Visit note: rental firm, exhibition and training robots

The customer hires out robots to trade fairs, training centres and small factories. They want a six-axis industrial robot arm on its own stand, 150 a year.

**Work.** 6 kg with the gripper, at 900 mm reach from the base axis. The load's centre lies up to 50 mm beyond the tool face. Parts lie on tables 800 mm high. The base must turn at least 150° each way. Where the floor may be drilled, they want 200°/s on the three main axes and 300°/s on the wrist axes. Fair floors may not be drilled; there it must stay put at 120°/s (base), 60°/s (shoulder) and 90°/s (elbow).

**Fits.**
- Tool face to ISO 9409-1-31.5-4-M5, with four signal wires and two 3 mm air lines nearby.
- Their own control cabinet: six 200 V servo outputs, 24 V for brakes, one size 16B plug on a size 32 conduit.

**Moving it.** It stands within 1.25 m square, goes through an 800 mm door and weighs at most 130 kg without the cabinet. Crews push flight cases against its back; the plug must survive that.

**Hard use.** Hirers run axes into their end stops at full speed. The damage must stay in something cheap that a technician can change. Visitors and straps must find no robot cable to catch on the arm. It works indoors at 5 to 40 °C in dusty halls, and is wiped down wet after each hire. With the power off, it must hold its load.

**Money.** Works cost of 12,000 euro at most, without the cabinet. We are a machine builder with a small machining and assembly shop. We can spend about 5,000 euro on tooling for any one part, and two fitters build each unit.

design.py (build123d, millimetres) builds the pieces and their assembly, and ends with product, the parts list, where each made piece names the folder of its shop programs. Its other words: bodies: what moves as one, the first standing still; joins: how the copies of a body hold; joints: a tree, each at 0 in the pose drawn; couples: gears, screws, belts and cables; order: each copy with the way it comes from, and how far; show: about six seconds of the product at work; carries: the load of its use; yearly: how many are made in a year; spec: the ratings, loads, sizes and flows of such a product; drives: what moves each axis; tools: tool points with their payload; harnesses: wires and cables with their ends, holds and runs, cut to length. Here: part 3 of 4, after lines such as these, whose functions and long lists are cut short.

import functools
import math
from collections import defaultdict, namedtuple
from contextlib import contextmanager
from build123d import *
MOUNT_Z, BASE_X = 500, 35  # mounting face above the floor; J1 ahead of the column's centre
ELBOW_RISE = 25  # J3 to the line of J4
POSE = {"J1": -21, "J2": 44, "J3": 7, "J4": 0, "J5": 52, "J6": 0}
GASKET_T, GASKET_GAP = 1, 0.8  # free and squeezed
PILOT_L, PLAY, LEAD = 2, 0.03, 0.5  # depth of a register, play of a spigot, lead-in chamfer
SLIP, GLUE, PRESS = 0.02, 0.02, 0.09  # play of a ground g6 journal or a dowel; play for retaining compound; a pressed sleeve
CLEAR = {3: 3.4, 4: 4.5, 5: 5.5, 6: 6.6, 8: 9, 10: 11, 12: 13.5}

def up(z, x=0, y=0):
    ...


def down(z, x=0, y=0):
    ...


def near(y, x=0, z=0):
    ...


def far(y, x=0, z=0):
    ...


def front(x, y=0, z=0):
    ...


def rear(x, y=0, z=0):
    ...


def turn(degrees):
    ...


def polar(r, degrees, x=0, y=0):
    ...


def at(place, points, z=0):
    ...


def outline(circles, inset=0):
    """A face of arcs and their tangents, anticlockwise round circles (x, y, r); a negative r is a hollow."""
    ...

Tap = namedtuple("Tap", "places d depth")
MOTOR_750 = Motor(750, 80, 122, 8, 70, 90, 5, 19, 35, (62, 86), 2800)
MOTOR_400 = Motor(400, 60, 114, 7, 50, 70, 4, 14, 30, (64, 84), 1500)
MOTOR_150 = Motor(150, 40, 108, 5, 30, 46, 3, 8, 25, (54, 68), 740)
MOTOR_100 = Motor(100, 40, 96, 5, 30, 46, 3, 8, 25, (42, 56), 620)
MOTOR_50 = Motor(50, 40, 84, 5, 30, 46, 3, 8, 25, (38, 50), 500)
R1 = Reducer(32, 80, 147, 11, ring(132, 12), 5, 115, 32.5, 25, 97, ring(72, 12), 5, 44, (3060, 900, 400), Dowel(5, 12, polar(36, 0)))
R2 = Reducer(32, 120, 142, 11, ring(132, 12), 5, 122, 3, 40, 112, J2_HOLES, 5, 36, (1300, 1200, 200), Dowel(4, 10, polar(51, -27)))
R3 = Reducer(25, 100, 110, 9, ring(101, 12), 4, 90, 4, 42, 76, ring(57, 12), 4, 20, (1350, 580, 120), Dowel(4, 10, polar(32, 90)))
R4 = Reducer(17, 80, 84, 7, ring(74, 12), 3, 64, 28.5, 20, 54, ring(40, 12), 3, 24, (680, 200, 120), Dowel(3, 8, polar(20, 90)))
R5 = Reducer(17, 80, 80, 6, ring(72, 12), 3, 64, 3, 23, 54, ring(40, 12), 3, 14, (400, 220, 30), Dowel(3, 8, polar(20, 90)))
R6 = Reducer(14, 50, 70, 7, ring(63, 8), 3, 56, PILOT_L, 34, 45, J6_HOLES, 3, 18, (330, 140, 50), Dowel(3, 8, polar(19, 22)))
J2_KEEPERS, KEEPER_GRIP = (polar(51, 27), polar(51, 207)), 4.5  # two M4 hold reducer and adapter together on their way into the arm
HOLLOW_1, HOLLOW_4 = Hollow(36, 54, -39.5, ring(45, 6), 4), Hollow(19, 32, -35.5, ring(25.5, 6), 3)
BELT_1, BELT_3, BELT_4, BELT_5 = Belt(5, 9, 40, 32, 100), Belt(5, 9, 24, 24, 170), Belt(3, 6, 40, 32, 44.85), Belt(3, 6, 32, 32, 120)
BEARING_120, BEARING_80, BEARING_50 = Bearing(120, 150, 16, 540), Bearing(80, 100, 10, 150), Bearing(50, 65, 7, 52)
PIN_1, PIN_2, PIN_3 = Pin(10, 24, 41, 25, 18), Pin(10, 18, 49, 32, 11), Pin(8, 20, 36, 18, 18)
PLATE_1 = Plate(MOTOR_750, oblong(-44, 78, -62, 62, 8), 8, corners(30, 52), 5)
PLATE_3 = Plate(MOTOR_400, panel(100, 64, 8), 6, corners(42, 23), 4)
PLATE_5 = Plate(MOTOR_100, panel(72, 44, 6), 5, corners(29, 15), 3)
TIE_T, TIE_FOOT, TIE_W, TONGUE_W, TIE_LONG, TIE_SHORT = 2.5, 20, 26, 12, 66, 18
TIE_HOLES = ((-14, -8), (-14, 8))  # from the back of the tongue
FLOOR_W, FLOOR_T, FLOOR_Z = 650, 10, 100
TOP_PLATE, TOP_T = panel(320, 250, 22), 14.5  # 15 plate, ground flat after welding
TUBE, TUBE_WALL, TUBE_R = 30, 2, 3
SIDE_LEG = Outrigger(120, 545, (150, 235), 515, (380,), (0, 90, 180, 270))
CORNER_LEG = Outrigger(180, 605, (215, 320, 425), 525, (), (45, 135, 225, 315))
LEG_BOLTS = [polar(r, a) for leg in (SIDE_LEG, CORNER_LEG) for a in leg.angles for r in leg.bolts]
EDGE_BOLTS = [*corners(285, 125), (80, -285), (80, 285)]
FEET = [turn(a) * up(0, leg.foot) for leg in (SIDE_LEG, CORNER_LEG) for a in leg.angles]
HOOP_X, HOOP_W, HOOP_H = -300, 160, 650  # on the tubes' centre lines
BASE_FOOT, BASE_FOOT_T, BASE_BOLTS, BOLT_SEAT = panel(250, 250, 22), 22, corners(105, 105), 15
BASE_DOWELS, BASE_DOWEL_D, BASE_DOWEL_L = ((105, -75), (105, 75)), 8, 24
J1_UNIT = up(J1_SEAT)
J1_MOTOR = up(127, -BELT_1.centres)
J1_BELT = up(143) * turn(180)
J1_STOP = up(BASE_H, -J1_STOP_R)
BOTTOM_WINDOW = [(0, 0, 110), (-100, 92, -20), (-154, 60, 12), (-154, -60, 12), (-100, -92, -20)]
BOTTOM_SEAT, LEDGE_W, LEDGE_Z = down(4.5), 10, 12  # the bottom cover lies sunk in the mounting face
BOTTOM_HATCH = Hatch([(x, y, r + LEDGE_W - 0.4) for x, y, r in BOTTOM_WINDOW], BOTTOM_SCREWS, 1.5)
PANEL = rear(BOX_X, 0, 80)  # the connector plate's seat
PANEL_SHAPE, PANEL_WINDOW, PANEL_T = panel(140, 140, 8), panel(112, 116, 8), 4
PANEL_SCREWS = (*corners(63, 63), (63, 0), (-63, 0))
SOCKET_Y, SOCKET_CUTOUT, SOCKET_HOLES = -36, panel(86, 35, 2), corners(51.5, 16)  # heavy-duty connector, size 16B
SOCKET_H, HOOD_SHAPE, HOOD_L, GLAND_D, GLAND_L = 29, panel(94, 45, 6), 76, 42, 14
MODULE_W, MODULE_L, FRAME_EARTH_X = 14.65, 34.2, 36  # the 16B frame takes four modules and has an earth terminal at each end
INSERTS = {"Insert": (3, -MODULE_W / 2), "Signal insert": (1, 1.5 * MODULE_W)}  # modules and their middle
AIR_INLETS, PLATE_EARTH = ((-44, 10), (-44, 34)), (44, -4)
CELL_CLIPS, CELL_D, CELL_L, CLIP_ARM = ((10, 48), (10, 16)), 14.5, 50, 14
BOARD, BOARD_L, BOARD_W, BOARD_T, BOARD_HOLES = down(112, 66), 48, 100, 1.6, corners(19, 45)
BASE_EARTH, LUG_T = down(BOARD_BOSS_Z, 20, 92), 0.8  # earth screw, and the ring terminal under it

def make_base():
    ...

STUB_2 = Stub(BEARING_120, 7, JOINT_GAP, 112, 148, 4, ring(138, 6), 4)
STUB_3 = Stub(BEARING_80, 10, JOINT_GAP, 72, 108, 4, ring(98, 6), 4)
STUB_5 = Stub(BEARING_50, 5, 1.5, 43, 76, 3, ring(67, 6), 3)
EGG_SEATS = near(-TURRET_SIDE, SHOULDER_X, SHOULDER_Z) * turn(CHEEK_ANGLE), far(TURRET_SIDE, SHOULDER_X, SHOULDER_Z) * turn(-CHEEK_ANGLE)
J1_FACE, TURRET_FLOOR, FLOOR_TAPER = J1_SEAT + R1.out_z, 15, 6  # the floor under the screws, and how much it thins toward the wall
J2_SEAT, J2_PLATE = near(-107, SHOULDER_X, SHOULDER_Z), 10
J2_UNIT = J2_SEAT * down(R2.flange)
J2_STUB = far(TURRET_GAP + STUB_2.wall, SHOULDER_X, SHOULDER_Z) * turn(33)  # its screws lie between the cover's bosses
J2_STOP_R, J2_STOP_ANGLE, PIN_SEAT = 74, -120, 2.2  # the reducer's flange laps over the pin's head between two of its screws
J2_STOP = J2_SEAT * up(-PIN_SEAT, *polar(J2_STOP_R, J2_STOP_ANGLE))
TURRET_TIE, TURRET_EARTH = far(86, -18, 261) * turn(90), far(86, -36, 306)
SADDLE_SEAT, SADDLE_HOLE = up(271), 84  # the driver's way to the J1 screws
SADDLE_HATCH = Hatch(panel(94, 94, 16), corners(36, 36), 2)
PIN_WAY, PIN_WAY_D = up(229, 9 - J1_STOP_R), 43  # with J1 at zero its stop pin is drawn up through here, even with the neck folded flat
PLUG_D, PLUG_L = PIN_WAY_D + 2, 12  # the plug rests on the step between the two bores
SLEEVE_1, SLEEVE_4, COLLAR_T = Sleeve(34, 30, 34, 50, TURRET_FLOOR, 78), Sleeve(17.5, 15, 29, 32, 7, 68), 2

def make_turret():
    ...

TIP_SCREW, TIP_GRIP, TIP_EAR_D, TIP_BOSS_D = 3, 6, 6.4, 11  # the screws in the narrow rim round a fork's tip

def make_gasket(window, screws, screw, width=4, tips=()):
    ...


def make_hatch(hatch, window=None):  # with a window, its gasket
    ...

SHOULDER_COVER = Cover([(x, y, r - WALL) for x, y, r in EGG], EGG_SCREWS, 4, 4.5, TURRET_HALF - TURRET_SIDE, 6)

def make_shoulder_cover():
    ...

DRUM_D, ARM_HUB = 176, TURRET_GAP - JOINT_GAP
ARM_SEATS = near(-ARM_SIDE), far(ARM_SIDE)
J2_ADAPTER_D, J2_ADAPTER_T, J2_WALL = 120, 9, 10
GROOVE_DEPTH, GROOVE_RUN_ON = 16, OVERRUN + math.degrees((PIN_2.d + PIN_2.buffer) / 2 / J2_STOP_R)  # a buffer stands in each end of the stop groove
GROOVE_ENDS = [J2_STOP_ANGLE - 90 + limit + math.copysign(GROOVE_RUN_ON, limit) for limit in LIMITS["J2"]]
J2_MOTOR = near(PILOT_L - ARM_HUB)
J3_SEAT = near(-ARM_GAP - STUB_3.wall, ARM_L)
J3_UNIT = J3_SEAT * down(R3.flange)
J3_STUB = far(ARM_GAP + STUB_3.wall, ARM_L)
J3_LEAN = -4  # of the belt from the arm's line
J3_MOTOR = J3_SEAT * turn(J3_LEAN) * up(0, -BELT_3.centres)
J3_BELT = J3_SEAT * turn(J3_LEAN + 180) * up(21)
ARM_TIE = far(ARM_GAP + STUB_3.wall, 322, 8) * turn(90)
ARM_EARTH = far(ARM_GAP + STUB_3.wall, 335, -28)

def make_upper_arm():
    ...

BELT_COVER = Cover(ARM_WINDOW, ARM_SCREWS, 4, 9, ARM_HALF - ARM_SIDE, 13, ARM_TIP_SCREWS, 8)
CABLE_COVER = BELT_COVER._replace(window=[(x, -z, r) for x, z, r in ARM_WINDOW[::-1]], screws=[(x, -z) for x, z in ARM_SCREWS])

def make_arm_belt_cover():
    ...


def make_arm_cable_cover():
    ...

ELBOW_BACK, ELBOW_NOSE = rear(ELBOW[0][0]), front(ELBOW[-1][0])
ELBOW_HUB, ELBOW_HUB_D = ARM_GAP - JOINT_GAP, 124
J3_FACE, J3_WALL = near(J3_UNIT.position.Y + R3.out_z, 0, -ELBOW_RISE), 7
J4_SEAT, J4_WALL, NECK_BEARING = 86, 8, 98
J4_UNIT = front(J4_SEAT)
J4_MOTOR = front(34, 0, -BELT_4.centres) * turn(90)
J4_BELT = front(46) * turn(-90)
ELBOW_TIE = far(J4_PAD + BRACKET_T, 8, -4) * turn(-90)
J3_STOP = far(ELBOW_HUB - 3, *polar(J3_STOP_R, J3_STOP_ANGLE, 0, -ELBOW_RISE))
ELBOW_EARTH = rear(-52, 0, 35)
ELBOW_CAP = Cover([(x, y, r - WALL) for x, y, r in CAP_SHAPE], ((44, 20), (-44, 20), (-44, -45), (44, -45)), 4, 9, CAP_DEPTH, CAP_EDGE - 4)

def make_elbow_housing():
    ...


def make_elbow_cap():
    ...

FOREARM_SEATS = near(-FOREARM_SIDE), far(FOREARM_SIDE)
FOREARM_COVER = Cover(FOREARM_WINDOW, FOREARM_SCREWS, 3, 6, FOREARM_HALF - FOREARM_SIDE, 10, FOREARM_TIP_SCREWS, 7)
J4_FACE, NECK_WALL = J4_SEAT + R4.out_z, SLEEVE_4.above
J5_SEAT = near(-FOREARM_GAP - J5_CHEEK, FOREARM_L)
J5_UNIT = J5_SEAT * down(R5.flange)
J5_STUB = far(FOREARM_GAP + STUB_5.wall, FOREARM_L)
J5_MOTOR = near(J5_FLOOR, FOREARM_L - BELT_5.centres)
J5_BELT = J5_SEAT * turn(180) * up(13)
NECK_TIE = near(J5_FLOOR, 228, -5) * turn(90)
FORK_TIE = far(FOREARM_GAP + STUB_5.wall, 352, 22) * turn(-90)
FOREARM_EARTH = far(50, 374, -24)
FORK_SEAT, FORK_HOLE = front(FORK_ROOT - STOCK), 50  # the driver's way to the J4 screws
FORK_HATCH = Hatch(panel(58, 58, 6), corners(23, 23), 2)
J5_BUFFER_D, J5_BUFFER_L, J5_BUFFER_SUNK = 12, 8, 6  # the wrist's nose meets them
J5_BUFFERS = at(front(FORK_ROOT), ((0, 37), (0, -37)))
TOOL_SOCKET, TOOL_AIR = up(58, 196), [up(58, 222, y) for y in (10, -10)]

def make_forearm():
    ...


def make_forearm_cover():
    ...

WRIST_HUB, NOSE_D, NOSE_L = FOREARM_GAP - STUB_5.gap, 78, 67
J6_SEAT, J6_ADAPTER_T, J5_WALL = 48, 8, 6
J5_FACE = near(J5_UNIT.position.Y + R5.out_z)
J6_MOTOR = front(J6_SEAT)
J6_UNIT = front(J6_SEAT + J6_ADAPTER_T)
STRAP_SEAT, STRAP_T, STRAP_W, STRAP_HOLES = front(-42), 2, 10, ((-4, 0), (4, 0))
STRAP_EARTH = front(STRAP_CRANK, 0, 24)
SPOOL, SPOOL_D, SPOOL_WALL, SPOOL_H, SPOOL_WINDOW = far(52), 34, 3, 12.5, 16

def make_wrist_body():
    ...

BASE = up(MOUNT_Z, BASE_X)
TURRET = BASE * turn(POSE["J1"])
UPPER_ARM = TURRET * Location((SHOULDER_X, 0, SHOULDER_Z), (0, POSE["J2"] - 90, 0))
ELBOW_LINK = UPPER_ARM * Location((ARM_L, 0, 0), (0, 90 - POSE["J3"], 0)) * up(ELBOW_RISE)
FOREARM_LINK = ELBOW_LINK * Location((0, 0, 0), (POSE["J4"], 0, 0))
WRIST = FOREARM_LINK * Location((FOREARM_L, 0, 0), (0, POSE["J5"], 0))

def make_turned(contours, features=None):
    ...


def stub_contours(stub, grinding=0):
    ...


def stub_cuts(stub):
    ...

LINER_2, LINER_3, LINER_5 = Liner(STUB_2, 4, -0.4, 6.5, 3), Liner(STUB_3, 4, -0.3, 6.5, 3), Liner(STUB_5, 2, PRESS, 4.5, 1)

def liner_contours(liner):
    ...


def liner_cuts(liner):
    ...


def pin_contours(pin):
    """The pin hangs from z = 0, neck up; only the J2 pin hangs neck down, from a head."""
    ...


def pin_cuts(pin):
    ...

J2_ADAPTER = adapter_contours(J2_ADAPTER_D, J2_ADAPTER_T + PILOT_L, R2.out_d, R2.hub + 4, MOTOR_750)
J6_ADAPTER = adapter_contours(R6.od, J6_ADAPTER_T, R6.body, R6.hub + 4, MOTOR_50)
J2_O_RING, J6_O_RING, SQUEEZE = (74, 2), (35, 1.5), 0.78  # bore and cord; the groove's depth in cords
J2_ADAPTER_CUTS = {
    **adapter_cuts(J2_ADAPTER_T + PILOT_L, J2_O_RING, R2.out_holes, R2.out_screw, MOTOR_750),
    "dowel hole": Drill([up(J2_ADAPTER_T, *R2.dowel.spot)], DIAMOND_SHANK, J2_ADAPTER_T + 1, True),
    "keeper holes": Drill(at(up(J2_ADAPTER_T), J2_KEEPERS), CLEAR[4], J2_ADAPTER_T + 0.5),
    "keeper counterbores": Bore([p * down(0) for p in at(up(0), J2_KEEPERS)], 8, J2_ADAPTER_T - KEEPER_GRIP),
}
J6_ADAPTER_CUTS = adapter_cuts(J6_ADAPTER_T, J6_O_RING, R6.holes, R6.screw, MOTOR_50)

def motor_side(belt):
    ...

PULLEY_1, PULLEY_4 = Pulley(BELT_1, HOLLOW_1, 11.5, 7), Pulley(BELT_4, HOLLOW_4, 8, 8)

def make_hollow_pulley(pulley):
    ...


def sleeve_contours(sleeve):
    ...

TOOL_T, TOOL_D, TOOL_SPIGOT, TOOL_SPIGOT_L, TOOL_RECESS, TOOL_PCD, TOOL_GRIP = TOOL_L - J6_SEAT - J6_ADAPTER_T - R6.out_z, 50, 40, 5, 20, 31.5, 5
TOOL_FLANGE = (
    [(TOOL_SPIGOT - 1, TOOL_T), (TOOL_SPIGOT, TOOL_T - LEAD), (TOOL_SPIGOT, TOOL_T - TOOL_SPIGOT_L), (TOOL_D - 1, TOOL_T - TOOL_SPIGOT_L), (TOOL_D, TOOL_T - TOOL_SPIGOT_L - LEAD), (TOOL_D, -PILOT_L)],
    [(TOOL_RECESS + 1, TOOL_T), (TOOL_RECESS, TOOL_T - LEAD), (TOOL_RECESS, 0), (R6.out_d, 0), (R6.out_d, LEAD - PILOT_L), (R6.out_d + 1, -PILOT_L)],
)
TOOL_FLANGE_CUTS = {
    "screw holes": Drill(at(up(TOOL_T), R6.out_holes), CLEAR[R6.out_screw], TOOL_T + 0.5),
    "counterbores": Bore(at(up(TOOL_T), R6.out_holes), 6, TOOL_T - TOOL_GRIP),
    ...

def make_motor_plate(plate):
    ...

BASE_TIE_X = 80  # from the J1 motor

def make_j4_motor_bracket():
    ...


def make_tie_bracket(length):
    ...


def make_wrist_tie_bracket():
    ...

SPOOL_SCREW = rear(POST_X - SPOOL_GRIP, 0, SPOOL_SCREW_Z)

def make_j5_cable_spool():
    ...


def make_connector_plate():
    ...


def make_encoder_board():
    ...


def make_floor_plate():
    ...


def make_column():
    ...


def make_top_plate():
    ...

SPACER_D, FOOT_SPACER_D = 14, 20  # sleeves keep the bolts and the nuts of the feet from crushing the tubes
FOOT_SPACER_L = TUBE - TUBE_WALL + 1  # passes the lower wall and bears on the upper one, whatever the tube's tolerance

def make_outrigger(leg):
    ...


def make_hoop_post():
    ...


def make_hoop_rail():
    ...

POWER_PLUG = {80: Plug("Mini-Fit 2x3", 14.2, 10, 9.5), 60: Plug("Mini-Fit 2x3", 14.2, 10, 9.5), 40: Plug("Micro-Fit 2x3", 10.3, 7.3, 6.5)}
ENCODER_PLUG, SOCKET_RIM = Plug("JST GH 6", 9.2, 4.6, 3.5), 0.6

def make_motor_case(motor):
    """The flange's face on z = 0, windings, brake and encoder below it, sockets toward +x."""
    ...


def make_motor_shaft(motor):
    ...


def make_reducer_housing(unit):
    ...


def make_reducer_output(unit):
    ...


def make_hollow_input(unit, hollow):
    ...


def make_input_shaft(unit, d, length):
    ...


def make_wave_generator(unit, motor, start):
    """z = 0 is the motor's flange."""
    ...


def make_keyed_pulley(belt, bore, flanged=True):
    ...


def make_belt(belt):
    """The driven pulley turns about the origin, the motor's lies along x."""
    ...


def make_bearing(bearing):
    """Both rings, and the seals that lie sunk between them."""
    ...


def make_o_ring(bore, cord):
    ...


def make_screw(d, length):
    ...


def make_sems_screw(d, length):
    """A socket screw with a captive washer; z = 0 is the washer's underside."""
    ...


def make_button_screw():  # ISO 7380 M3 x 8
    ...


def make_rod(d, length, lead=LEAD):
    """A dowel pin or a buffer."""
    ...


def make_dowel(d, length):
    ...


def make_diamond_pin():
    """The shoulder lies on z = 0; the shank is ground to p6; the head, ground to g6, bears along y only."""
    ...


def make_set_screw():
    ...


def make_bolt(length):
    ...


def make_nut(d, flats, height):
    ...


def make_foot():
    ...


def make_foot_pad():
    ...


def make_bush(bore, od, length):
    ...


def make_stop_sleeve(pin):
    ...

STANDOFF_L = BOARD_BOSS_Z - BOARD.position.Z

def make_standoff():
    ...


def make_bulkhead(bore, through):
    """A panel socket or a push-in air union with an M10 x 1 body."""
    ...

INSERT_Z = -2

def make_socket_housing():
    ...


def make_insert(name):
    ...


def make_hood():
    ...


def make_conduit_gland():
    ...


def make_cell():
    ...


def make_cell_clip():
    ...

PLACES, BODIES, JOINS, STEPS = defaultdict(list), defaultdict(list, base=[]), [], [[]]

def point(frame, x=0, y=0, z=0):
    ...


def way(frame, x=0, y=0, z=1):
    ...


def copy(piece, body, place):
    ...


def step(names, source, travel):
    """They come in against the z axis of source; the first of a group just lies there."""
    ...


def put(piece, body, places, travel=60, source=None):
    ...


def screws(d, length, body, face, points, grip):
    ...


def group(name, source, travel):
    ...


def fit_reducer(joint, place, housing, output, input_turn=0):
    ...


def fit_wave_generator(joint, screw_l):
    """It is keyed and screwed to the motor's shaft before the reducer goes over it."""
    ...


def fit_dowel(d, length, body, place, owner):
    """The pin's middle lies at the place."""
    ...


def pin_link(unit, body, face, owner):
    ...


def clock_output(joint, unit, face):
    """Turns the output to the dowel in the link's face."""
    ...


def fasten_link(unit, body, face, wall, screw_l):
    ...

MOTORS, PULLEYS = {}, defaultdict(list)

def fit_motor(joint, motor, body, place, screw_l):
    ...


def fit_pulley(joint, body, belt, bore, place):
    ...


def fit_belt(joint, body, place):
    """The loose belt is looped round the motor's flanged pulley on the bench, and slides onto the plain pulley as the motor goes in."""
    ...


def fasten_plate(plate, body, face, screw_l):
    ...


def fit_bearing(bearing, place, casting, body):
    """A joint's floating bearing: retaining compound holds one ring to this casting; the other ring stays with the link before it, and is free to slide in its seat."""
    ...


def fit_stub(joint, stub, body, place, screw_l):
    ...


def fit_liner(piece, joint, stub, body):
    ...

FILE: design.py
def fit_tie(piece, body, seat, screw_l=8, through=False):
    name = put(piece, body, seat * down(TIE_T) if through else seat, 130, seat)
    screws(4, screw_l, body, seat, TIE_HOLES, TIE_T)
    return name


def fit_stop(joint, pin, body, place, casting):
    name = put(f"{joint} stop pin", body, place * up(pin.length - pin.sunk), 40)
    JOINS.extend([[name, casting, "glue"], [put(f"{joint} stop sleeve", body, place, 30), name, "press"]])


def fit_hatch(name, hatch, body, seat):
    put(f"{name} gasket", body, seat * up((GASKET_GAP - GASKET_T) / 2), 210)
    put(f"{name} cover", body, seat * up(GASKET_GAP), 210)
    put("Button screw", body, at(seat, hatch.screws, GASKET_GAP + hatch.thick), 30)


def fit_cover(piece, gasket, cover, body, seat, screw_l, turned_over=False):
    sink = (GASKET_T - GASKET_GAP) / 2
    put(gasket, body, seat * (down(GASKET_T - sink) if turned_over else up(-sink)), 40, seat)
    put(piece, body, seat, 40)
    screws(cover.screw, screw_l, body, seat, cover.screws, cover.grip)
    if cover.tips:
        screws(TIP_SCREW, 12, body, seat, cover.tips, TIP_GRIP)


def build_stand():
    under, below = FLOOR_Z - FLOOR_T - TUBE, down(0)
    plate = put("Floor plate", "base", up(FLOOR_Z - FLOOR_T))
    column = put("Column", "base", up(FLOOR_Z))
    top = put("Top plate", "base", up(MOUNT_Z - TOP_T))
    put("Hoop post", "base", [Location(Plane((HOOP_X, s * HOOP_W / 2, FLOOR_Z), (0, 0, 1), (-s, 0, 0))) for s in (1, -1)], source=up(0))
    rail = put("Hoop rail", "base", front(HOOP_X, 0, FLOOR_Z + HOOP_H), source=up(0))
    JOINS.extend([a, b, "weld"] for a, b in [(column, plate), (top, column), *((f"Hoop post-{k}", other) for k in (1, 2) for other in (plate, rail))])  # MIG
    for piece, leg in (("Side outrigger", SIDE_LEG), ("Corner outrigger", CORNER_LEG)):
        for angle in leg.angles:
            with group(f"outrigger at {angle}", below, 40):
                put(piece, "base", up(under + TUBE / 2) * turn(angle))
                put("Spacer", "base", [up(under + TUBE_WALL, *polar(r, angle)) for r in leg.bolts])
    for piece, spots in (("Bolt M8x50", LEG_BOLTS), ("Bolt M8x40", EDGE_BOLTS)):
        for spot in spots:
            put(piece, "base", up(FLOOR_Z, *spot), 80)
    put("Nut M8", "base", [down(under, *p) for p in LEG_BOLTS] + [down(under + TUBE, *p) for p in EDGE_BOLTS], 40)
    seat = under + TUBE - TUBE_WALL - FOOT_SPACER_L
    for k, place in enumerate(FEET):
        with group(f"foot {k + 1}", below, 100):
            step([copy("Foot", "base", place), copy("Foot pad", "base", place)], below, 0)
            put("Nut M12", "base", place * down(seat), 100, up(0))
            put("Foot spacer", "base", place * up(seat), 100)
    put("Nut M12", "base", [place * up(under + TUBE) for place in FEET])
    for place in at(BASE, BASE_DOWELS):
        fit_dowel(BASE_DOWEL_D, BASE_DOWEL_L, "base", place, top)


def build_j1():
    unit, motor = BASE * J1_UNIT, BASE * J1_MOTOR
    put("Base", "base", BASE)
    with group("J1 reducer", unit, 80):
        fit_reducer("J1", unit, "base", "turret")
        clock_output("J1", R1, TURRET * down(J1_FACE))
        PULLEYS["J1"].append(put("J1 hollow pulley", "J1 input", unit * down(HOLLOW_1.end_z)))
        screws(4, 12, "J1 input", unit * down(HOLLOW_1.end_z), HOLLOW_1.holes, PULLEY_1.web)
    screws(5, 20, "base", unit, R1.holes, R1.flange)
    with group("J1 motor", down(0), 170):
        put("J1 motor plate", "base", motor)
        fit_motor("J1", MOTOR_750, "base", motor, 16)
        fit_pulley("J1", "rotor", BELT_1, MOTOR_750.shaft, BASE * J1_BELT * up(0, BELT_1.centres) * turn(180))
        fit_belt("J1", "base", BASE * J1_BELT)
        TIES["base"] = fit_tie("Long tie bracket", "base", motor * down(0, BASE_TIE_X))
    fasten_plate(PLATE_1, "base", motor * down(0), 20)
    fit_stop("J1", PIN_1, "base", BASE * J1_STOP, "Base-1")
    with group("turret", TURRET, 100):
        JOINS.append([put("Turret", "turret", TURRET), put("J1 cable sleeve", "turret", TURRET * up(J1_FACE), source=down(0)), "press"])
        pin_link(R1, "turret", TURRET * down(J1_FACE), "Turret-1")
    fasten_link(R1, "turret", TURRET * down(J1_FACE), TURRET_FLOOR, 25)
    fit_hatch("Saddle", SADDLE_HATCH, "turret", TURRET * SADDLE_SEAT)
    JOINS.append([put("J1 pin plug", "turret", TURRET * PIN_WAY), "Turret-1", "press"])
    TIES["turret"] = fit_tie("Long tie bracket", "turret", TURRET * TURRET_TIE, through=True)


def build_j2():
    motor, unit = UPPER_ARM * J2_MOTOR, TURRET * J2_UNIT
    with group("upper arm", UPPER_ARM * front(0), 200):
        put("Upper arm", "upper arm", UPPER_ARM)
        fit_bearing(BEARING_120, UPPER_ARM * far(ARM_HUB - BEARING_120.width), "Upper arm-1", "upper arm")
        for place in at(UPPER_ARM * near(GROOVE_DEPTH - ARM_HUB), [polar(J2_STOP_R, angle) for angle in GROOVE_ENDS]):
            JOINS.append([put("J2 buffer", "upper arm", place, 30), "Upper arm-1", "glue"])
    put("J2 stop pin", "turret", TURRET * J2_STOP)
    with group("J2 unit", motor, 190):
        put("J2 motor adapter", "upper arm", motor)
        x, y = R2.dowel.spot
        for side in (up(J2_ADAPTER_T), down(0)):
            JOINS.append([put("Diamond pin", "upper arm", motor * up(0, x, y) * turn(math.degrees(math.atan2(y, x))) * side, 30), "J2 motor adapter-1", "press"])
        fit_motor("J2", MOTOR_750, "upper arm", motor, 16)
        fit_wave_generator("J2", 16)
        put("J2 O-ring", "upper arm", motor * up(J2_ADAPTER_T - SQUEEZE * J2_O_RING[1] / 2))
        fit_reducer("J2", unit, "turret", "upper arm")
        put("Screw M4x12", "upper arm", [p * down(0) for p in at(motor, J2_KEEPERS, J2_ADAPTER_T - KEEPER_GRIP)], 36)
    PLACES["J2 reducer output"][0] = motor * down(J2_ADAPTER_T + R2.out_z)
    screws(5, 20, "turret", TURRET * J2_SEAT, R2.holes, R2.flange)
    fasten_link(R2, "upper arm", motor, J2_WALL, 30)
    fit_stub("J2", STUB_2, "turret", TURRET * J2_STUB, 10)
    fit_liner("J2 cable liner", "J2", STUB_2, "turret")


def build_j3_and_j4():
    unit, motor = UPPER_ARM * J3_UNIT, UPPER_ARM * J3_MOTOR
    with group("elbow", UPPER_ARM * front(0), 190):
        put("Elbow housing", "elbow", ELBOW_LINK)
        pin_link(R3, "elbow", ELBOW_LINK * J3_FACE, "Elbow housing-1")
        fit_bearing(BEARING_80, ELBOW_LINK * far(ELBOW_HUB - BEARING_80.width, 0, -ELBOW_RISE), "Elbow housing-1", "elbow")
    with group("J3 reducer", motor, 80):
        fit_reducer("J3", unit, "upper arm", "elbow", 180 - J3_LEAN)
        fit_pulley("J3", "input", BELT_3, MOTOR_400.shaft, UPPER_ARM * J3_BELT)
        clock_output("J3", R3, ELBOW_LINK * J3_FACE)
    screws(4, 16, "upper arm", UPPER_ARM * J3_SEAT, R3.holes, R3.flange)
    fasten_link(R3, "elbow", ELBOW_LINK * J3_FACE, J3_WALL, 16)
    with group("J3 motor", motor, 150):
        put("J3 motor plate", "upper arm", motor)
        fit_motor("J3", MOTOR_400, "upper arm", motor * turn(180), 12)
        fit_pulley("J3", "rotor", BELT_3, MOTOR_400.shaft, UPPER_ARM * J3_BELT * up(0, BELT_3.centres))
        fit_belt("J3", "upper arm", UPPER_ARM * J3_BELT)
    fasten_plate(PLATE_3, "upper arm", motor * up(PLATE_3.thick), 16)
    fit_stop("J3", PIN_3, "elbow", ELBOW_LINK * J3_STOP, "Elbow housing-1")

    unit, motor = ELBOW_LINK * J4_UNIT, ELBOW_LINK * J4_MOTOR
    with group("J4 reducer", unit, 80):
        fit_reducer("J4", unit, "elbow", "forearm")
        clock_output("J4", R4, FOREARM_LINK * rear(J4_FACE))
        PULLEYS["J4"].append(put("J4 hollow pulley", "J4 input", unit * down(HOLLOW_4.end_z)))
        screws(3, 12, "J4 input", unit * down(HOLLOW_4.end_z), HOLLOW_4.holes, PULLEY_4.web)
    screws(3, 16, "elbow", unit, R4.holes, R4.flange)
    with group("J4 motor", motor * down(0), 130):
        put("J4 motor bracket", "elbow", ELBOW_LINK)
        fit_motor("J4", MOTOR_150, "elbow", motor, 10)
        fit_pulley("J4", "rotor", BELT_4, MOTOR_150.shaft, ELBOW_LINK * J4_BELT * up(0, BELT_4.centres) * turn(180))
        fit_belt("J4", "elbow", ELBOW_LINK * J4_BELT)
    TIES["elbow"] = fit_tie("Long tie bracket", "elbow", ELBOW_LINK * ELBOW_TIE, 16)
    fit_stub("J3", STUB_3, "upper arm", UPPER_ARM * J3_STUB, 12)
    fit_liner("J3 cable liner", "J3", STUB_3, "upper arm")
    TIES["arm"] = fit_tie("Short tie bracket", "upper arm", UPPER_ARM * ARM_TIE)
    with group("forearm", unit, 100):
        JOINS.append([put("Forearm", "forearm", FOREARM_LINK), put("J4 cable sleeve", "forearm", FOREARM_LINK * front(J4_FACE), source=unit * down(0)), "press"])
        pin_link(R4, "forearm", FOREARM_LINK * rear(J4_FACE), "Forearm-1")
        fit_bearing(BEARING_80, FOREARM_LINK * rear(NECK_BEARING + BEARING_80.width), "Forearm-1", "forearm")
    fasten_link(R4, "forearm", FOREARM_LINK * rear(J4_FACE), NECK_WALL, 12)
    fit_hatch("Fork", FORK_HATCH, "forearm", FOREARM_LINK * FORK_SEAT)
    for seat in J5_BUFFERS:
        JOINS.append([put("J5 buffer", "forearm", FOREARM_LINK * seat * up(-J5_BUFFER_SUNK), 140), "Forearm-1", "glue"])


def build_wrist():
    unit, motor = FOREARM_LINK * J5_UNIT, FOREARM_LINK * J5_MOTOR
    with group("wrist", FOREARM_LINK * front(0), 110):
        put("Wrist body", "wrist", WRIST)
        pin_link(R5, "wrist", WRIST * J5_FACE, "Wrist body-1")
        fit_bearing(BEARING_50, WRIST * far(WRIST_HUB - BEARING_50.width), "Wrist body-1", "wrist")
    with group("J5 reducer", motor, 50):
        fit_reducer("J5", unit, "forearm", "wrist", 180)
        fit_pulley("J5", "input", BELT_5, MOTOR_100.shaft, FOREARM_LINK * J5_BELT)
        clock_output("J5", R5, WRIST * J5_FACE)
    screws(3, 12, "forearm", FOREARM_LINK * J5_SEAT, R5.holes, R5.flange)
    fasten_link(R5, "wrist", WRIST * J5_FACE, J5_WALL, 12)
    strap = WRIST * STRAP_SEAT
    STEPS[-1].append({"put": [copy("Wrist tie bracket", "wrist", strap)], "path": [[travel * v for v in way(strap, *along)] for travel, along in ((25, (0, 0, 1)), (80, (1, 0, 0)))]})
    screws(3, 6, "wrist", strap, STRAP_HOLES, STRAP_T)
    fit_stub("J5", STUB_5, "forearm", FOREARM_LINK * J5_STUB, 8)
    with group("J5 motor", motor, 120):
        put("J5 motor plate", "forearm", motor)
        fit_motor("J5", MOTOR_100, "forearm", motor * turn(180), 10)
        fit_pulley("J5", "rotor", BELT_5, MOTOR_100.shaft, FOREARM_LINK * J5_BELT * up(0, BELT_5.centres))
        fit_belt("J5", "forearm", FOREARM_LINK * J5_BELT)
    fasten_plate(PLATE_5, "forearm", motor * up(PLATE_5.thick), 10)
    TIES["neck"] = fit_tie("Long tie bracket", "forearm", FOREARM_LINK * NECK_TIE, through=True)
    TIES["fork"] = fit_tie("Short tie bracket", "forearm", FOREARM_LINK * FORK_TIE)
    put("Tool socket", "forearm", FOREARM_LINK * TOOL_SOCKET)
    put("Air union", "forearm", [FOREARM_LINK * seat for seat in TOOL_AIR])

    unit, motor = WRIST * J6_UNIT, WRIST * J6_MOTOR
    with group("J6 unit", unit, 120):
        put("J6 motor adapter", "wrist", motor)
        fit_motor("J6", MOTOR_50, "wrist", motor, 10)
        fit_wave_generator("J6", 8)
        put("J6 O-ring", "wrist", unit * up(-PILOT_L - SQUEEZE * J6_O_RING[1] / 2))
        fit_reducer("J6", unit, "wrist", "flange")
        clock_output("J6", R6, unit * down(R6.out_z))
    screws(3, 25, "wrist", unit, R6.holes, R6.flange)
    with group("tool flange", unit, 60):
        put("Tool flange", "flange", unit * up(R6.out_z))
        pin_link(R6, "flange", unit * down(R6.out_z), "Tool flange-1")
    screws(3, 10, "flange", unit * up(R6.out_z), R6.out_holes, TOOL_GRIP)


PANEL_IN, PANEL_OUT = BASE * PANEL * up(GASKET_GAP), BASE * PANEL * up(GASKET_GAP + PANEL_T)
SOCKET = PANEL_OUT * up(0, 0, SOCKET_Y)
CLIPS = [p * down(0) for p in at(PANEL_IN * up(0, 0, -CLIP_ARM), CELL_CLIPS)]
# seat, screw and the way that the wire leaves, by link
EARTH_POINTS = {
    "base": (BASE * BASE_EARTH, (4, 8), (-1, 0, 0)),
    "turret": (TURRET * TURRET_EARTH, (4, 8), (1, 0, 0)),
    "upper arm": (UPPER_ARM * ARM_EARTH, (4, 8), (-1, 0, 0)),
    "elbow": (ELBOW_LINK * ELBOW_EARTH, (4, 8), (1, -1, 0)),
    "forearm": (FOREARM_LINK * FOREARM_EARTH, (4, 8), (-1, 0, 0)),
    "wrist": (WRIST * STRAP_SEAT * STRAP_EARTH, (3, 6), (4, 3, 0)),
}
SECOND_RINGS = {"elbow": (-1, -1, 0), "forearm": (-1, -1, 0)}  # where two harnesses meet, the outer one's ring lies on the inner one's
PLATE_EARTH_POINT = (PANEL_IN * down(0, *PLATE_EARTH), (4, 6), (-1, 0, 0))


def fit_earth(body, earth):
    seat, screw, _ = earth
    return screws(*screw, body, seat, [(0, 0)], LUG_T * (2 if body in SECOND_RINGS else 1))


def build_electrics():
    put("Standoff", "base", at(BASE * BOARD, BOARD_HOLES, -STANDOFF_L), 170)
    put("Encoder board", "base", BASE * BOARD, 120)
    screws(3, 8, "base", BASE * BOARD, BOARD_HOLES, BOARD_T)
    EARTHS.update({body: fit_earth(body, earth) for body, earth in EARTH_POINTS.items()})
    TIES["spool"] = put("J5 cable spool", "wrist", WRIST * SPOOL)
    put("Button screw", "wrist", WRIST * SPOOL * SPOOL_SCREW, 20)
    fit_liner("J5 cable cup", "J5", STUB_5, "forearm")


def close_base():
    put("Connector gasket", "base", BASE * PANEL * up((GASKET_GAP - GASKET_T) / 2))
    with group("connector plate", SOCKET, 40):
        put("Connector plate", "base", PANEL_IN)
        step([copy("Socket housing", "base", SOCKET), *(copy(name, "base", SOCKET * up(0, x)) for name, (_, x) in INSERTS.items())], SOCKET, 40)
        screws(4, 8, "base", SOCKET, SOCKET_HOLES, 4)
        put("Air union", "base", at(PANEL_OUT, AIR_INLETS))
        EARTHS["plate"] = fit_earth("base", PLATE_EARTH_POINT)
        for k, clip in enumerate(CLIPS):
            with group(f"cell {k + 1}", clip, 30):
                JOINS.append([put("Cell clip", "base", clip), put("Cell", "base", clip, source=clip * front(0)), "clamp"])
        put("Screw M4x6", "base", [clip * up(2) for clip in CLIPS])
    screws(4, 12, "base", PANEL_OUT, PANEL_SCREWS, 0)
    fit_hatch("Bottom", BOTTOM_HATCH, "base", BASE * BOTTOM_SEAT)


def close_covers():
    for seat in EGG_SEATS:
        fit_cover("Shoulder cover", "Shoulder gasket", SHOULDER_COVER, "turret", TURRET * seat, 12)
    fit_cover("Arm belt cover", "Arm gasket", BELT_COVER, "upper arm", UPPER_ARM * ARM_SEATS[0], 16)
    fit_cover("Arm cable cover", "Arm gasket", CABLE_COVER, "upper arm", UPPER_ARM * ARM_SEATS[1], 16, turned_over=True)
    fit_cover("Elbow cap", "Elbow gasket", ELBOW_CAP, "elbow", ELBOW_LINK * ELBOW_BACK, 16)
    for seat in FOREARM_SEATS:
        fit_cover("Forearm cover", "Forearm gasket", FOREARM_COVER, "forearm", FOREARM_LINK * seat, 12)


TIES, EARTHS = {}, {}
with group("stand", up(0), 0):
    build_stand()
with group("robot", up(0), 300):
    build_j1()
    build_j2()
    build_j3_and_j4()
    build_wrist()
    build_electrics()
    close_base()
    close_covers()
for spot in BASE_BOLTS:
    put("Screw M12x50", "base", BASE * up(BOLT_SEAT, *spot), 80)
step([copy("Hood", "base", SOCKET), copy("Conduit gland", "base", SOCKET * up(SOCKET_H + HOOD_L))], SOCKET, 160)
JOINS.append(["Hood-1", "Socket housing-1", "snap"])  # two lever latches, shut by hand past centre


def copies(piece, shape):
    return [place * shape for place in PLACES[piece]]


# ---------------------------------------------------------------- pieces that are sizes of one family
def make_side_outrigger():
    return make_outrigger(SIDE_LEG)


def make_corner_outrigger():
    return make_outrigger(CORNER_LEG)


def make_shoulder_gasket():
    return make_gasket(*SHOULDER_COVER[:3])


def make_arm_gasket():
    return make_gasket(*BELT_COVER[:3], tips=BELT_COVER.tips)


def make_elbow_gasket():
    return make_gasket(*ELBOW_CAP[:3])


def make_forearm_gasket():
    return make_gasket(*FOREARM_COVER[:3], tips=FOREARM_COVER.tips)


def make_connector_gasket():
    return make_gasket(PANEL_WINDOW, PANEL_SCREWS, 4, 11)


def make_j2_stub_axle():
    return make_turned(stub_contours(STUB_2), stub_cuts(STUB_2))


def make_j3_stub_axle():
    return make_turned(stub_contours(STUB_3), stub_cuts(STUB_3))


def make_j5_stub_axle():
    return make_turned(stub_contours(STUB_5), stub_cuts(STUB_5))


def make_j1_stop_pin():
    return make_turned(pin_contours(PIN_1), pin_cuts(PIN_1))


def make_j2_stop_pin():
    return make_turned(pin_contours(PIN_2), pin_cuts(PIN_2))


def make_j3_stop_pin():
    return make_turned(pin_contours(PIN_3), pin_cuts(PIN_3))


def make_j2_motor_adapter():
    return make_turned(J2_ADAPTER, J2_ADAPTER_CUTS)


def make_j6_motor_adapter():
    return make_turned(J6_ADAPTER, J6_ADAPTER_CUTS)


def make_j1_motor_plate():
    return make_motor_plate(PLATE_1)


def make_j3_motor_plate():
    return make_motor_plate(PLATE_3)


def make_j5_motor_plate():
    return make_motor_plate(PLATE_5)


def make_j1_hollow_pulley():
    return make_hollow_pulley(PULLEY_1)


def make_j4_hollow_pulley():
    return make_hollow_pulley(PULLEY_4)


def make_j1_cable_sleeve():
    return make_turned(sleeve_contours(SLEEVE_1))


def make_j4_cable_sleeve():
    return make_turned(sleeve_contours(SLEEVE_4))


def make_j1_pin_plug():
    """Only its thin skirt is tight, so that a screw in its thread draws it out."""
    tight, loose, bore, skirt, web = PLUG_D + PRESS, PLUG_D - 0.6, PLUG_D - 4, 5, 7
    outside = [(loose, PLUG_L), (loose, skirt), (tight, skirt), (tight, LEAD), (tight - 2 * LEAD, 0)]
    return make_turned((outside, [(0, PLUG_L), (0, web), (bore, web), (bore, 0)]), {"pulling thread": Tap([up(PLUG_L)], 4, PLUG_L - web + 2)})


def make_j2_cable_liner():
    return make_turned(liner_contours(LINER_2), liner_cuts(LINER_2))


def make_j3_cable_liner():
    return make_turned(liner_contours(LINER_3), liner_cuts(LINER_3))


def make_j5_cable_cup():
    return make_turned(liner_contours(LINER_5), liner_cuts(LINER_5))


def make_bottom_cover():
    return make_hatch(BOTTOM_HATCH)


def make_bottom_gasket():
    return make_hatch(BOTTOM_HATCH, outline(BOTTOM_WINDOW))


def make_saddle_cover():
    return make_hatch(SADDLE_HATCH)


def make_saddle_gasket():
    return make_hatch(SADDLE_HATCH, Circle(SADDLE_HOLE / 2))


def make_fork_cover():
    return make_hatch(FORK_HATCH)


def make_fork_gasket():
    return make_hatch(FORK_HATCH, Circle(FORK_HOLE / 2))


def make_tool_flange():
    return make_turned(TOOL_FLANGE, TOOL_FLANGE_CUTS)


def make_long_tie_bracket():
    return make_tie_bracket(TIE_LONG)


def make_short_tie_bracket():
    return make_tie_bracket(TIE_SHORT)


if __name__ == "__main__":
    assembly = Compound(children=[
        *copies("Floor plate", make_floor_plate()),  # Floor plate
        *copies("Column", make_column()),  # Column

        *copies("Top plate", make_top_plate()),  # Top plate
        *copies("Hoop post", make_hoop_post()),  # Hoop post
        *copies("Hoop rail", make_hoop_rail()),  # Hoop rail
        *copies("Side outrigger", make_side_outrigger()),  # Side outrigger
        *copies("Corner outrigger", make_corner_outrigger()),  # Corner outrigger
        *copies("Base", make_base()),  # Base
        *copies("Turret", make_turret()),  # Turret
        *copies("Upper arm", make_upper_arm()),  # Upper arm
        *copies("Elbow housing", make_elbow_housing()),  # Elbow housing
        *copies("Forearm", make_forearm()),  # Forearm
        *copies("Wrist body", make_wrist_body()),  # Wrist body
        *copies("Shoulder cover", make_shoulder_cover()),  # Shoulder cover
        *copies("Arm belt cover", make_arm_belt_cover()),  # Arm belt cover
        *copies("Arm cable cover", make_arm_cable_cover()),  # Arm cable cover
        *copies("Elbow cap", make_elbow_cap()),  # Elbow cap
        *copies("Forearm cover", make_forearm_cover()),  # Forearm cover
        *copies("Shoulder gasket", make_shoulder_gasket()),  # Shoulder gasket
        *copies("Arm gasket", make_arm_gasket()),  # Arm gasket
        *copies("Elbow gasket", make_elbow_gasket()),  # Elbow gasket
        *copies("Forearm gasket", make_forearm_gasket()),  # Forearm gasket
        *copies("Connector gasket", make_connector_gasket()),  # Connector gasket
        *copies("J2 stub axle", make_j2_stub_axle()),  # J2 stub axle
        *copies("J3 stub axle", make_j3_stub_axle()),  # J3 stub axle
        *copies("J5 stub axle", make_j5_stub_axle()),  # J5 stub axle
        *copies("J1 stop pin", make_j1_stop_pin()),  # J1 stop pin
        *copies("J2 stop pin", make_j2_stop_pin()),  # J2 stop pin
        *copies("J3 stop pin", make_j3_stop_pin()),  # J3 stop pin
        *copies("J2 motor adapter", make_j2_motor_adapter()),  # J2 motor adapter
        *copies("J6 motor adapter", make_j6_motor_adapter()),  # J6 motor adapter
        *copies("J1 motor plate", make_j1_motor_plate()),  # J1 motor plate
        *copies("J3 motor plate", make_j3_motor_plate()),  # J3 motor plate
        *copies("J5 motor plate", make_j5_motor_plate()),  # J5 motor plate
        *copies("J4 motor bracket", make_j4_motor_bracket()),  # J4 motor bracket
        *copies("J1 hollow pulley", make_j1_hollow_pulley()),  # J1 hollow pulley
        *copies("J4 hollow pulley", make_j4_hollow_pulley()),  # J4 hollow pulley
        *copies("J1 cable sleeve", make_j1_cable_sleeve()),  # J1 cable sleeve
        *copies("J4 cable sleeve", make_j4_cable_sleeve()),  # J4 cable sleeve
        *copies("J1 pin plug", make_j1_pin_plug()),  # J1 pin plug
        *copies("J2 cable liner", make_j2_cable_liner()),  # J2 cable liner
        *copies("J3 cable liner", make_j3_cable_liner()),  # J3 cable liner
        *copies("J5 cable cup", make_j5_cable_cup()),  # J5 cable cup
        *copies("J5 cable spool", make_j5_cable_spool()),  # J5 cable spool
        *copies("Bottom cover", make_bottom_cover()),  # Bottom cover
        *copies("Saddle cover", make_saddle_cover()),  # Saddle cover
        *copies("Fork cover", make_fork_cover()),  # Fork cover
        *copies("Bottom gasket", make_bottom_gasket()),  # Bottom gasket
        *copies("Saddle gasket", make_saddle_gasket()),  # Saddle gasket
        *copies("Fork gasket", make_fork_gasket()),  # Fork gasket
        *copies("Tool flange", make_tool_flange()),  # Tool flange
        *copies("Long tie bracket", make_long_tie_bracket()),  # Long tie bracket
        *copies("Short tie bracket", make_short_tie_bracket()),  # Short tie bracket
        *copies("Wrist tie bracket", make_wrist_tie_bracket()),  # Wrist tie bracket
        *copies("Connector plate", make_connector_plate()),  # Connector plate
        *copies("Encoder board", make_encoder_board()),  # Encoder board
        *copies("Motor 750 W", make_motor_case(MOTOR_750)),  # Motor 750 W
        *copies("Motor 750 W shaft", make_motor_shaft(MOTOR_750)),  # Motor 750 W shaft
        *copies("Motor 400 W", make_motor_case(MOTOR_400)),  # Motor 400 W
        *copies("Motor 400 W shaft", make_motor_shaft(MOTOR_400)),  # Motor 400 W shaft
        *copies("Motor 150 W", make_motor_case(MOTOR_150)),  # Motor 150 W
        *copies("Motor 150 W shaft", make_motor_shaft(MOTOR_150)),  # Motor 150 W shaft
        *copies("Motor 100 W", make_motor_case(MOTOR_100)),  # Motor 100 W
        *copies("Motor 100 W shaft", make_motor_shaft(MOTOR_100)),  # Motor 100 W shaft
        *copies("Motor 50 W", make_motor_case(MOTOR_50)),  # Motor 50 W
        *copies("Motor 50 W shaft", make_motor_shaft(MOTOR_50)),  # Motor 50 W shaft
        *copies("J1 reducer housing", make_reducer_housing(R1)),  # J1 reducer housing
        *copies("J1 reducer output", make_reducer_output(R1)),  # J1 reducer output
        *copies("J1 reducer input", make_hollow_input(R1, HOLLOW_1)),  # J1 reducer input
        *copies("J2 reducer housing", make_reducer_housing(R2)),  # J2 reducer housing
        *copies("J2 reducer output", make_reducer_output(R2)),  # J2 reducer output
        *copies("J2 reducer input", make_wave_generator(R2, MOTOR_750, J2_ADAPTER_T + PILOT_L)),  # J2 reducer input
        *copies("J3 reducer housing", make_reducer_housing(R3)),  # J3 reducer housing
        *copies("J3 reducer output", make_reducer_output(R3)),  # J3 reducer output
        *copies("J3 reducer input", make_input_shaft(R3, MOTOR_400.shaft, 19)),  # J3 reducer input
        *copies("J4 reducer housing", make_reducer_housing(R4)),  # J4 reducer housing
        *copies("J4 reducer output", make_reducer_output(R4)),  # J4 reducer output
        *copies("J4 reducer input", make_hollow_input(R4, HOLLOW_4)),  # J4 reducer input
        *copies("J5 reducer housing", make_reducer_housing(R5)),  # J5 reducer housing
        *copies("J5 reducer output", make_reducer_output(R5)),  # J5 reducer output
        *copies("J5 reducer input", make_input_shaft(R5, MOTOR_100.shaft, 11)),  # J5 reducer input
        *copies("J6 reducer housing", make_reducer_housing(R6)),  # J6 reducer housing
        *copies("J6 reducer output", make_reducer_output(R6)),  # J6 reducer output
        *copies("J6 reducer input", make_wave_generator(R6, MOTOR_50, J6_ADAPTER_T - PILOT_L)),  # J6 reducer input
        *copies("Pulley 5M 32", make_keyed_pulley(motor_side(BELT_1), MOTOR_750.shaft)),  # Pulley 5M 32
        *copies("J1 belt", make_belt(BELT_1)),  # J1 belt
        *copies("Pulley 5M 24", make_keyed_pulley(BELT_3, MOTOR_400.shaft)),  # Pulley 5M 24
        *copies("Plain pulley 5M 24", make_keyed_pulley(BELT_3, MOTOR_400.shaft, flanged=False)),  # Plain pulley 5M 24
        *copies("J3 belt", make_belt(BELT_3)),  # J3 belt
        *copies("J4 belt", make_belt(BELT_4)),  # J4 belt
        *copies("Pulley 3M 32", make_keyed_pulley(BELT_5, MOTOR_100.shaft)),  # Pulley 3M 32
        *copies("Plain pulley 3M 32", make_keyed_pulley(BELT_5, MOTOR_100.shaft, flanged=False)),  # Plain pulley 3M 32
        *copies("J5 belt", make_belt(BELT_5)),  # J5 belt
        *copies("Bearing 120", make_bearing(BEARING_120)),  # Bearing 120
        *copies("Bearing 80", make_bearing(BEARING_80)),  # Bearing 80
        *copies("Bearing 50", make_bearing(BEARING_50)),  # Bearing 50
        *copies("J2 O-ring", make_o_ring(*J2_O_RING)),  # J2 O-ring
        *copies("J6 O-ring", make_o_ring(*J6_O_RING)),  # J6 O-ring
        *copies("J1 stop sleeve", make_stop_sleeve(PIN_1)),  # J1 stop sleeve
        *copies("J3 stop sleeve", make_stop_sleeve(PIN_3)),  # J3 stop sleeve
        *copies("J2 buffer", make_rod(PIN_2.buffer - 0.1, GROOVE_DEPTH)),  # J2 buffer
        *copies("J5 buffer", make_rod(J5_BUFFER_D, J5_BUFFER_L)),  # J5 buffer
        *copies("Dowel 3x8", make_dowel(3, 8)),  # Dowel 3x8
        *copies("Dowel 4x10", make_dowel(4, 10)),  # Dowel 4x10
        *copies("Dowel 5x12", make_dowel(5, 12)),  # Dowel 5x12
        *copies("Dowel 8x24", make_dowel(8, 24)),  # Dowel 8x24
        *copies("Diamond pin", make_diamond_pin()),  # Diamond pin
        *copies("Spacer", make_bush(CLEAR[8], SPACER_D, TUBE - TUBE_WALL)),  # Spacer
        *copies("Foot spacer", make_bush(CLEAR[12], FOOT_SPACER_D, FOOT_SPACER_L)),  # Foot spacer
        *copies("Standoff", make_standoff()),  # Standoff
        *copies("Tool socket", make_bulkhead(7, through=False)),  # Tool socket
        *copies("Air union", make_bulkhead(3, through=True)),  # Air union
        *copies("Socket housing", make_socket_housing()),  # Socket housing
        *copies("Insert", make_insert("Insert")),  # Insert
        *copies("Signal insert", make_insert("Signal insert")),  # Signal insert
        *copies("Hood", make_hood()),  # Hood
        *copies("Conduit gland", make_conduit_gland()),  # Conduit gland
        *copies("Cell", make_cell()),  # Cell
        *copies("Cell clip", make_cell_clip()),  # Cell clip
        *copies("Foot", make_foot()),  # Foot
        *copies("Foot pad", make_foot_pad()),  # Foot pad
        *copies("Bolt M8x50", make_bolt(50)),  # Bolt M8x50
        *copies("Bolt M8x40", make_bolt(40)),  # Bolt M8x40
        *copies("Nut M8", make_nut(8, 13, 6.8)),  # Nut M8
        *copies("Nut M12", make_nut(12, 18, 6)),  # Nut M12
        *copies("Set screw", make_set_screw()),  # Set screw
        *copies("Button screw", make_button_screw()),  # Button screw
        *copies("Sems screw M3x10", make_sems_screw(3, 10)),  # Sems screw M3x10
        *copies("Sems screw M3x12", make_sems_screw(3, 12)),  # Sems screw M3x12
        *copies("Sems screw M4x16", make_sems_screw(4, 16)),  # Sems screw M4x16
        *copies("Sems screw M5x20", make_sems_screw(5, 20)),  # Sems screw M5x20
        *copies("Sems screw M5x25", make_sems_screw(5, 25)),  # Sems screw M5x25
        *copies("Sems screw M5x30", make_sems_screw(5, 30)),  # Sems screw M5x30
        *copies("Screw M3x6", make_screw(3, 6)),  # Screw M3x6
        *copies("Screw M3x8", make_screw(3, 8)),  # Screw M3x8
        *copies("Screw M3x10", make_screw(3, 10)),  # Screw M3x10
        *copies("Screw M3x12", make_screw(3, 12)),  # Screw M3x12
        *copies("Screw M3x16", make_screw(3, 16)),  # Screw M3x16
        *copies("Screw M3x25", make_screw(3, 25)),  # Screw M3x25
        *copies("Screw M4x6", make_screw(4, 6)),  # Screw M4x6
        *copies("Screw M4x8", make_screw(4, 8)),  # Screw M4x8
        *copies("Screw M4x10", make_screw(4, 10)),  # Screw M4x10
        *copies("Screw M4x12", make_screw(4, 12)),  # Screw M4x12
        *copies("Screw M4x16", make_screw(4, 16)),  # Screw M4x16
        *copies("Screw M5x16", make_screw(5, 16)),  # Screw M5x16
        *copies("Screw M5x20", make_screw(5, 20)),  # Screw M5x20
        *copies("Screw M6x16", make_screw(6, 16)),  # Screw M6x16
        *copies("Screw M12x50", make_screw(12, 50)),  # Screw M12x50
    ])


# ---------------------------------------------------------------- wiring
# The controller stands in a cabinet of its own. Its stop button makes a category 1 stop: the amplifiers brake along the set ramps,
# and a timed safety relay then drops their contactor and the brake supply.
# 200 V three-phase: one amplifier for each motor, through the power insert and the arm harness (J1, J2 4.1 A; J3 2.4 A; J4 1.6 A; J5, J6 1.1 A; peaks 3 x).
# 24 V: one switched output for each brake (0.4 A at most), by the same way; a brake shuts without it.
# 5 V, 0.7 A (5.2 V at the cabinet), and an RS-485 pair for each encoder: signal insert, signal lead, encoder board with a 1 A fuse, three wires and a screened pair to each motor.
# 3.6 V: two cells on the connector plate keep the encoders' turn counts, each through its own plug, fuse and diode.
# 24 V tool line, fused at 0.5 A in the cabinet, and two 3 mm air hoses: from the connector plate to the forearm.
# Earth: from the connector frame's leading contact to the connector plate, and from link to link up to the wrist, each on a bare seat
# with a screw of its own and a toothed ring terminal sized for two wires; each motor has an earth wire besides.
# Across the joints the harness is loose fine-stranded wires and thin spiral-screened pairs in braid, so that each twists on its own.
# It parts at plug pairs under the elbow cap and under the forearm's cable cover, into arm harness, forearm harness, wrist lead and tool lead.
# Each is finished on the bench and threaded plugs first; an endless belt passes over the unplugged ends in the base or the elbow.
def encoder_nets(joint):
    return ["+5V", "0V", "BAT", f"{joint}_D+", f"{joint}_D-", "SCREEN"]


TOOL_NETS, CELL_NETS = ["TOOL_1", "TOOL_2", "TOOL_3", "TOOL_4"], ["CELL_1", "CELL_2"]
CONTROL_NETS = ["5V_IN", "0V", *(net for joint in POSE for net in encoder_nets(joint)[3:5]), *TOOL_NETS, "SCREEN", "0V"]
CORE_COLOURS = ("red", "black", "orange", "blue", "violet", "grey")
PHASE_WIRE = {750: ("AWG20", 4.1), 400: ("AWG22", 2.4), 150: ("AWG24", 1.6), 100: ("AWG24", 1.1), 50: ("AWG24", 1.1)}  # by watts: size and amps
EARTH_WIRE = "AWG18 PTFE flex green-yellow"
WIRED_AFTER = EARTHS["wrist"]  # before the connector plate and the covers go on


def end(on, by, place, **more):
    return {"on": on, "by": by, "at": point(place), "out": way(place), "row": way(place, 1, 0, 0), **more}


def on_board(number):
    return {"board": "Encoder board-1", "ref": f"J{number}", "keyed": "numbered sleeve"}


def motor_end(joint, socket):
    motor, place, names, _ = MOTORS[joint]
    return end(names[0], (POWER_PLUG[motor.frame], ENCODER_PLUG)[socket].name, place * front(motor.frame / 2 + SOCKET_RIM, 0, -motor.sockets[socket]), keyed="numbered sleeve")


def insert_end(name, poles):
    return end("Socket housing-1", f"heavy-duty {poles}", PLACES[name][0] * down(INSERT_Z), drawn=f"{name}-1", amps=10 if name == "Insert" else 4)


def frame_earth(side):
    return end("Socket housing-1", "ferrule", SOCKET * down(0, side * FRAME_EARTH_X))


def earth_end(name, earth):
    seat, (d, _), leaves = earth
    return {"on": EARTHS[name], "by": f"ring M{d}", "at": point(seat), "out": way(seat, *leaves), "row": way(seat)}


def second_ring(name):
    seat, screw, _ = EARTH_POINTS[name]
    return earth_end(name, (seat * up(LUG_T), screw, SECOND_RINGS[name]))


def braided(*run):
    return {"via": list(run), "cover": "braid"}


def hold(frame, spot, along, tie=None):
    return {**({"tie": tie} if tie else {}), "at": point(frame, *spot), "along": way(frame, *along)}


def via(frame, *spots):
    return [point(frame, *spot) for spot in spots]


def motor_wires(joint, start, finish):
    size, amps = PHASE_WIRE[MOTORS[joint][0].watts]
    first = 6 * list(POSE).index(joint) if start == "power" else 0
    wires = [("U", size, "red", amps), ("V", size, "white", amps), ("W", size, "black", amps), ("PE", size, "green-yellow", 0), ("BRAKE+", "AWG26", "yellow", 0.4), ("BRAKE-", "AWG26", "blue", 0.4)]
    return [[f"{joint}_{net}", f"{start}.{first + pin}", f"{finish}.{pin}", f"{gauge} PTFE flex {colour}", load] for pin, (net, gauge, colour, load) in enumerate(wires, 1)]


def earth_wires(*chain):
    return [["PE", f"{a} earth.1", f"{b} earth.1", EARTH_WIRE] for a, b in zip(chain, chain[1:])]


def cable(kind, d, start, finish, nets, amps, first=0):
    return {"kind": kind, "d": d, "from": start, "to": finish, "cores": [[net, str(k + 1), str(k + 1), CORE_COLOURS[k % 6], amps] for k, net in enumerate(nets, first)]}


def fine_wires(start, finish, nets, amps):
    return [[net, f"{start}.{k + 1}", f"{finish}.{k + 1}", f"AWG28 PTFE flex {CORE_COLOURS[k]}", amps] for k, net in enumerate(nets)]


def encoder_wires(joint, start, finish):
    return fine_wires(start, finish, encoder_nets(joint)[:3], 0.11)


def encoder_cable(joint, start, finish):
    """The data pair and its screen's drain wire."""
    return cable("3x0.05 spiral-screened twisted-pair robot cable, FEP", 1.7, start, finish, encoder_nets(joint)[3:], 0.05, 3)


def hoses(start, finish):
    return [{"kind": "PU hose, bore 2", "d": 3, "from": f"{start} {k}", "to": f"{finish} {k}"} for k in (1, 2)]


def cell_leads(k):
    """A cell's own lead and its extension to the board; they part behind the connector plate."""
    pair, cell = BASE * front(-120, -58, 124 - 30 * k), CLIPS[k] * front(CELL_L / 2, -CLIP_ARM, CELL_D / 2 + 1)
    wall = {"by": "tape", "on": "Base-1", **hold(BASE, (0, -114, 90 - 10 * k), (-1, 0, 0))}
    names = f"Cell lead {k + 1}", f"Cell extension {k + 1}"
    sides = [(end(f"Cell-{k + 1}", "lead", cell), -1, [90], {}), (on_board(9 + k), 1, [135, *via(BASE, (45, -80, 76)), "wall", 140, *via(BASE, (-70, -72, 110 - 22 * k))], {"wall": wall})]
    return [
        {
            "name": name,
            "after": WIRED_AFTER,
            "ends": {"unit": unit, "plug": {"by": "JST SM 2", "at": point(pair), "out": way(pair, 0, 0, out), "row": way(pair, 1, 0, 0), "mates": f"{other}.plug"}},
            "holds": holds,
            "runs": [{"via": ["unit", *run, "plug"], "cover": "twisted"}],
            "wires": [[CELL_NETS[k], "unit.1", "plug.1", "AWG26 red", 0.001], ["0V", "unit.2", "plug.2", "AWG26 black", 0.001]],
        }
        for name, other, (unit, out, run, holds) in zip(names, names[::-1], sides)
    ]


# Latched inline pairs, 250 V for the motors, and straight push-in unions for the hoses; z points to the base's side of each.
MOTOR_PAIR, ENCODER_PAIR, TOOL_PAIR = "Nano-Fit 2x3", "DF11 2x3", "DF11 2x2"
Pair = namedtuple("Pair", "kind place inner outer")  # free lengths toward the base and toward the tool
ELBOW_PAIRS = {
    name: Pair(kind, ELBOW_LINK * front(-18, y, z), *lengths)
    for name, kind, y, z, *lengths in (
        ("J5 power", MOTOR_PAIR, 14, 16, 66, 115),
        ("J6 power", MOTOR_PAIR, 26, 16, 80, 110),
        ("tool line", TOOL_PAIR, 37, 18, 95, 125),
        ("J5 signal", ENCODER_PAIR, 20, 28, 85, 130),
        ("J6 signal", ENCODER_PAIR, 32, 28, 85, 130),
        ("air 1", "fitting", 18, 38, 90, 145),
        ("air 2", "fitting", 27, 38, 100, 150),
    )
}
WRIST_PAIRS = {"wrist power": Pair(MOTOR_PAIR, FOREARM_LINK * rear(280, 36, 32), 75, 65), "wrist signal": Pair(ENCODER_PAIR, FOREARM_LINK * rear(280, 42, 20), 75, 65)}
TOOL_PAIRS = {"tool plug": Pair(TOOL_PAIR, FOREARM_LINK * front(228, 0, 24), 55, 48)}


def halves(pairs, other, outer=False):
    """One harness's plugs of these pairs; the outer harness is the one nearer the tool."""
    return {
        name: {"by": kind, "at": point(place), "out": way(place, z=-1 if outer else 1), "row": way(place, 1, 0, 0), "mates": f"{other}.{name}", "keyed": "numbered sleeve", "body": "elbow" if pairs is ELBOW_PAIRS else "forearm"}
        for name, (kind, place, *_) in pairs.items()
    }


ARM_ENCODERS = [*((f"J{k}", f"J{k} board", f"J{k} encoder") for k in (2, 3, 4)), *((f"J{k}", f"J{k} board", f"J{k} signal") for k in (5, 6))]
ARM_EARTHS = ["base", "turret", "upper arm", "elbow"]
ARM_HARNESS = {
    "name": "Arm harness",
    "after": WIRED_AFTER,
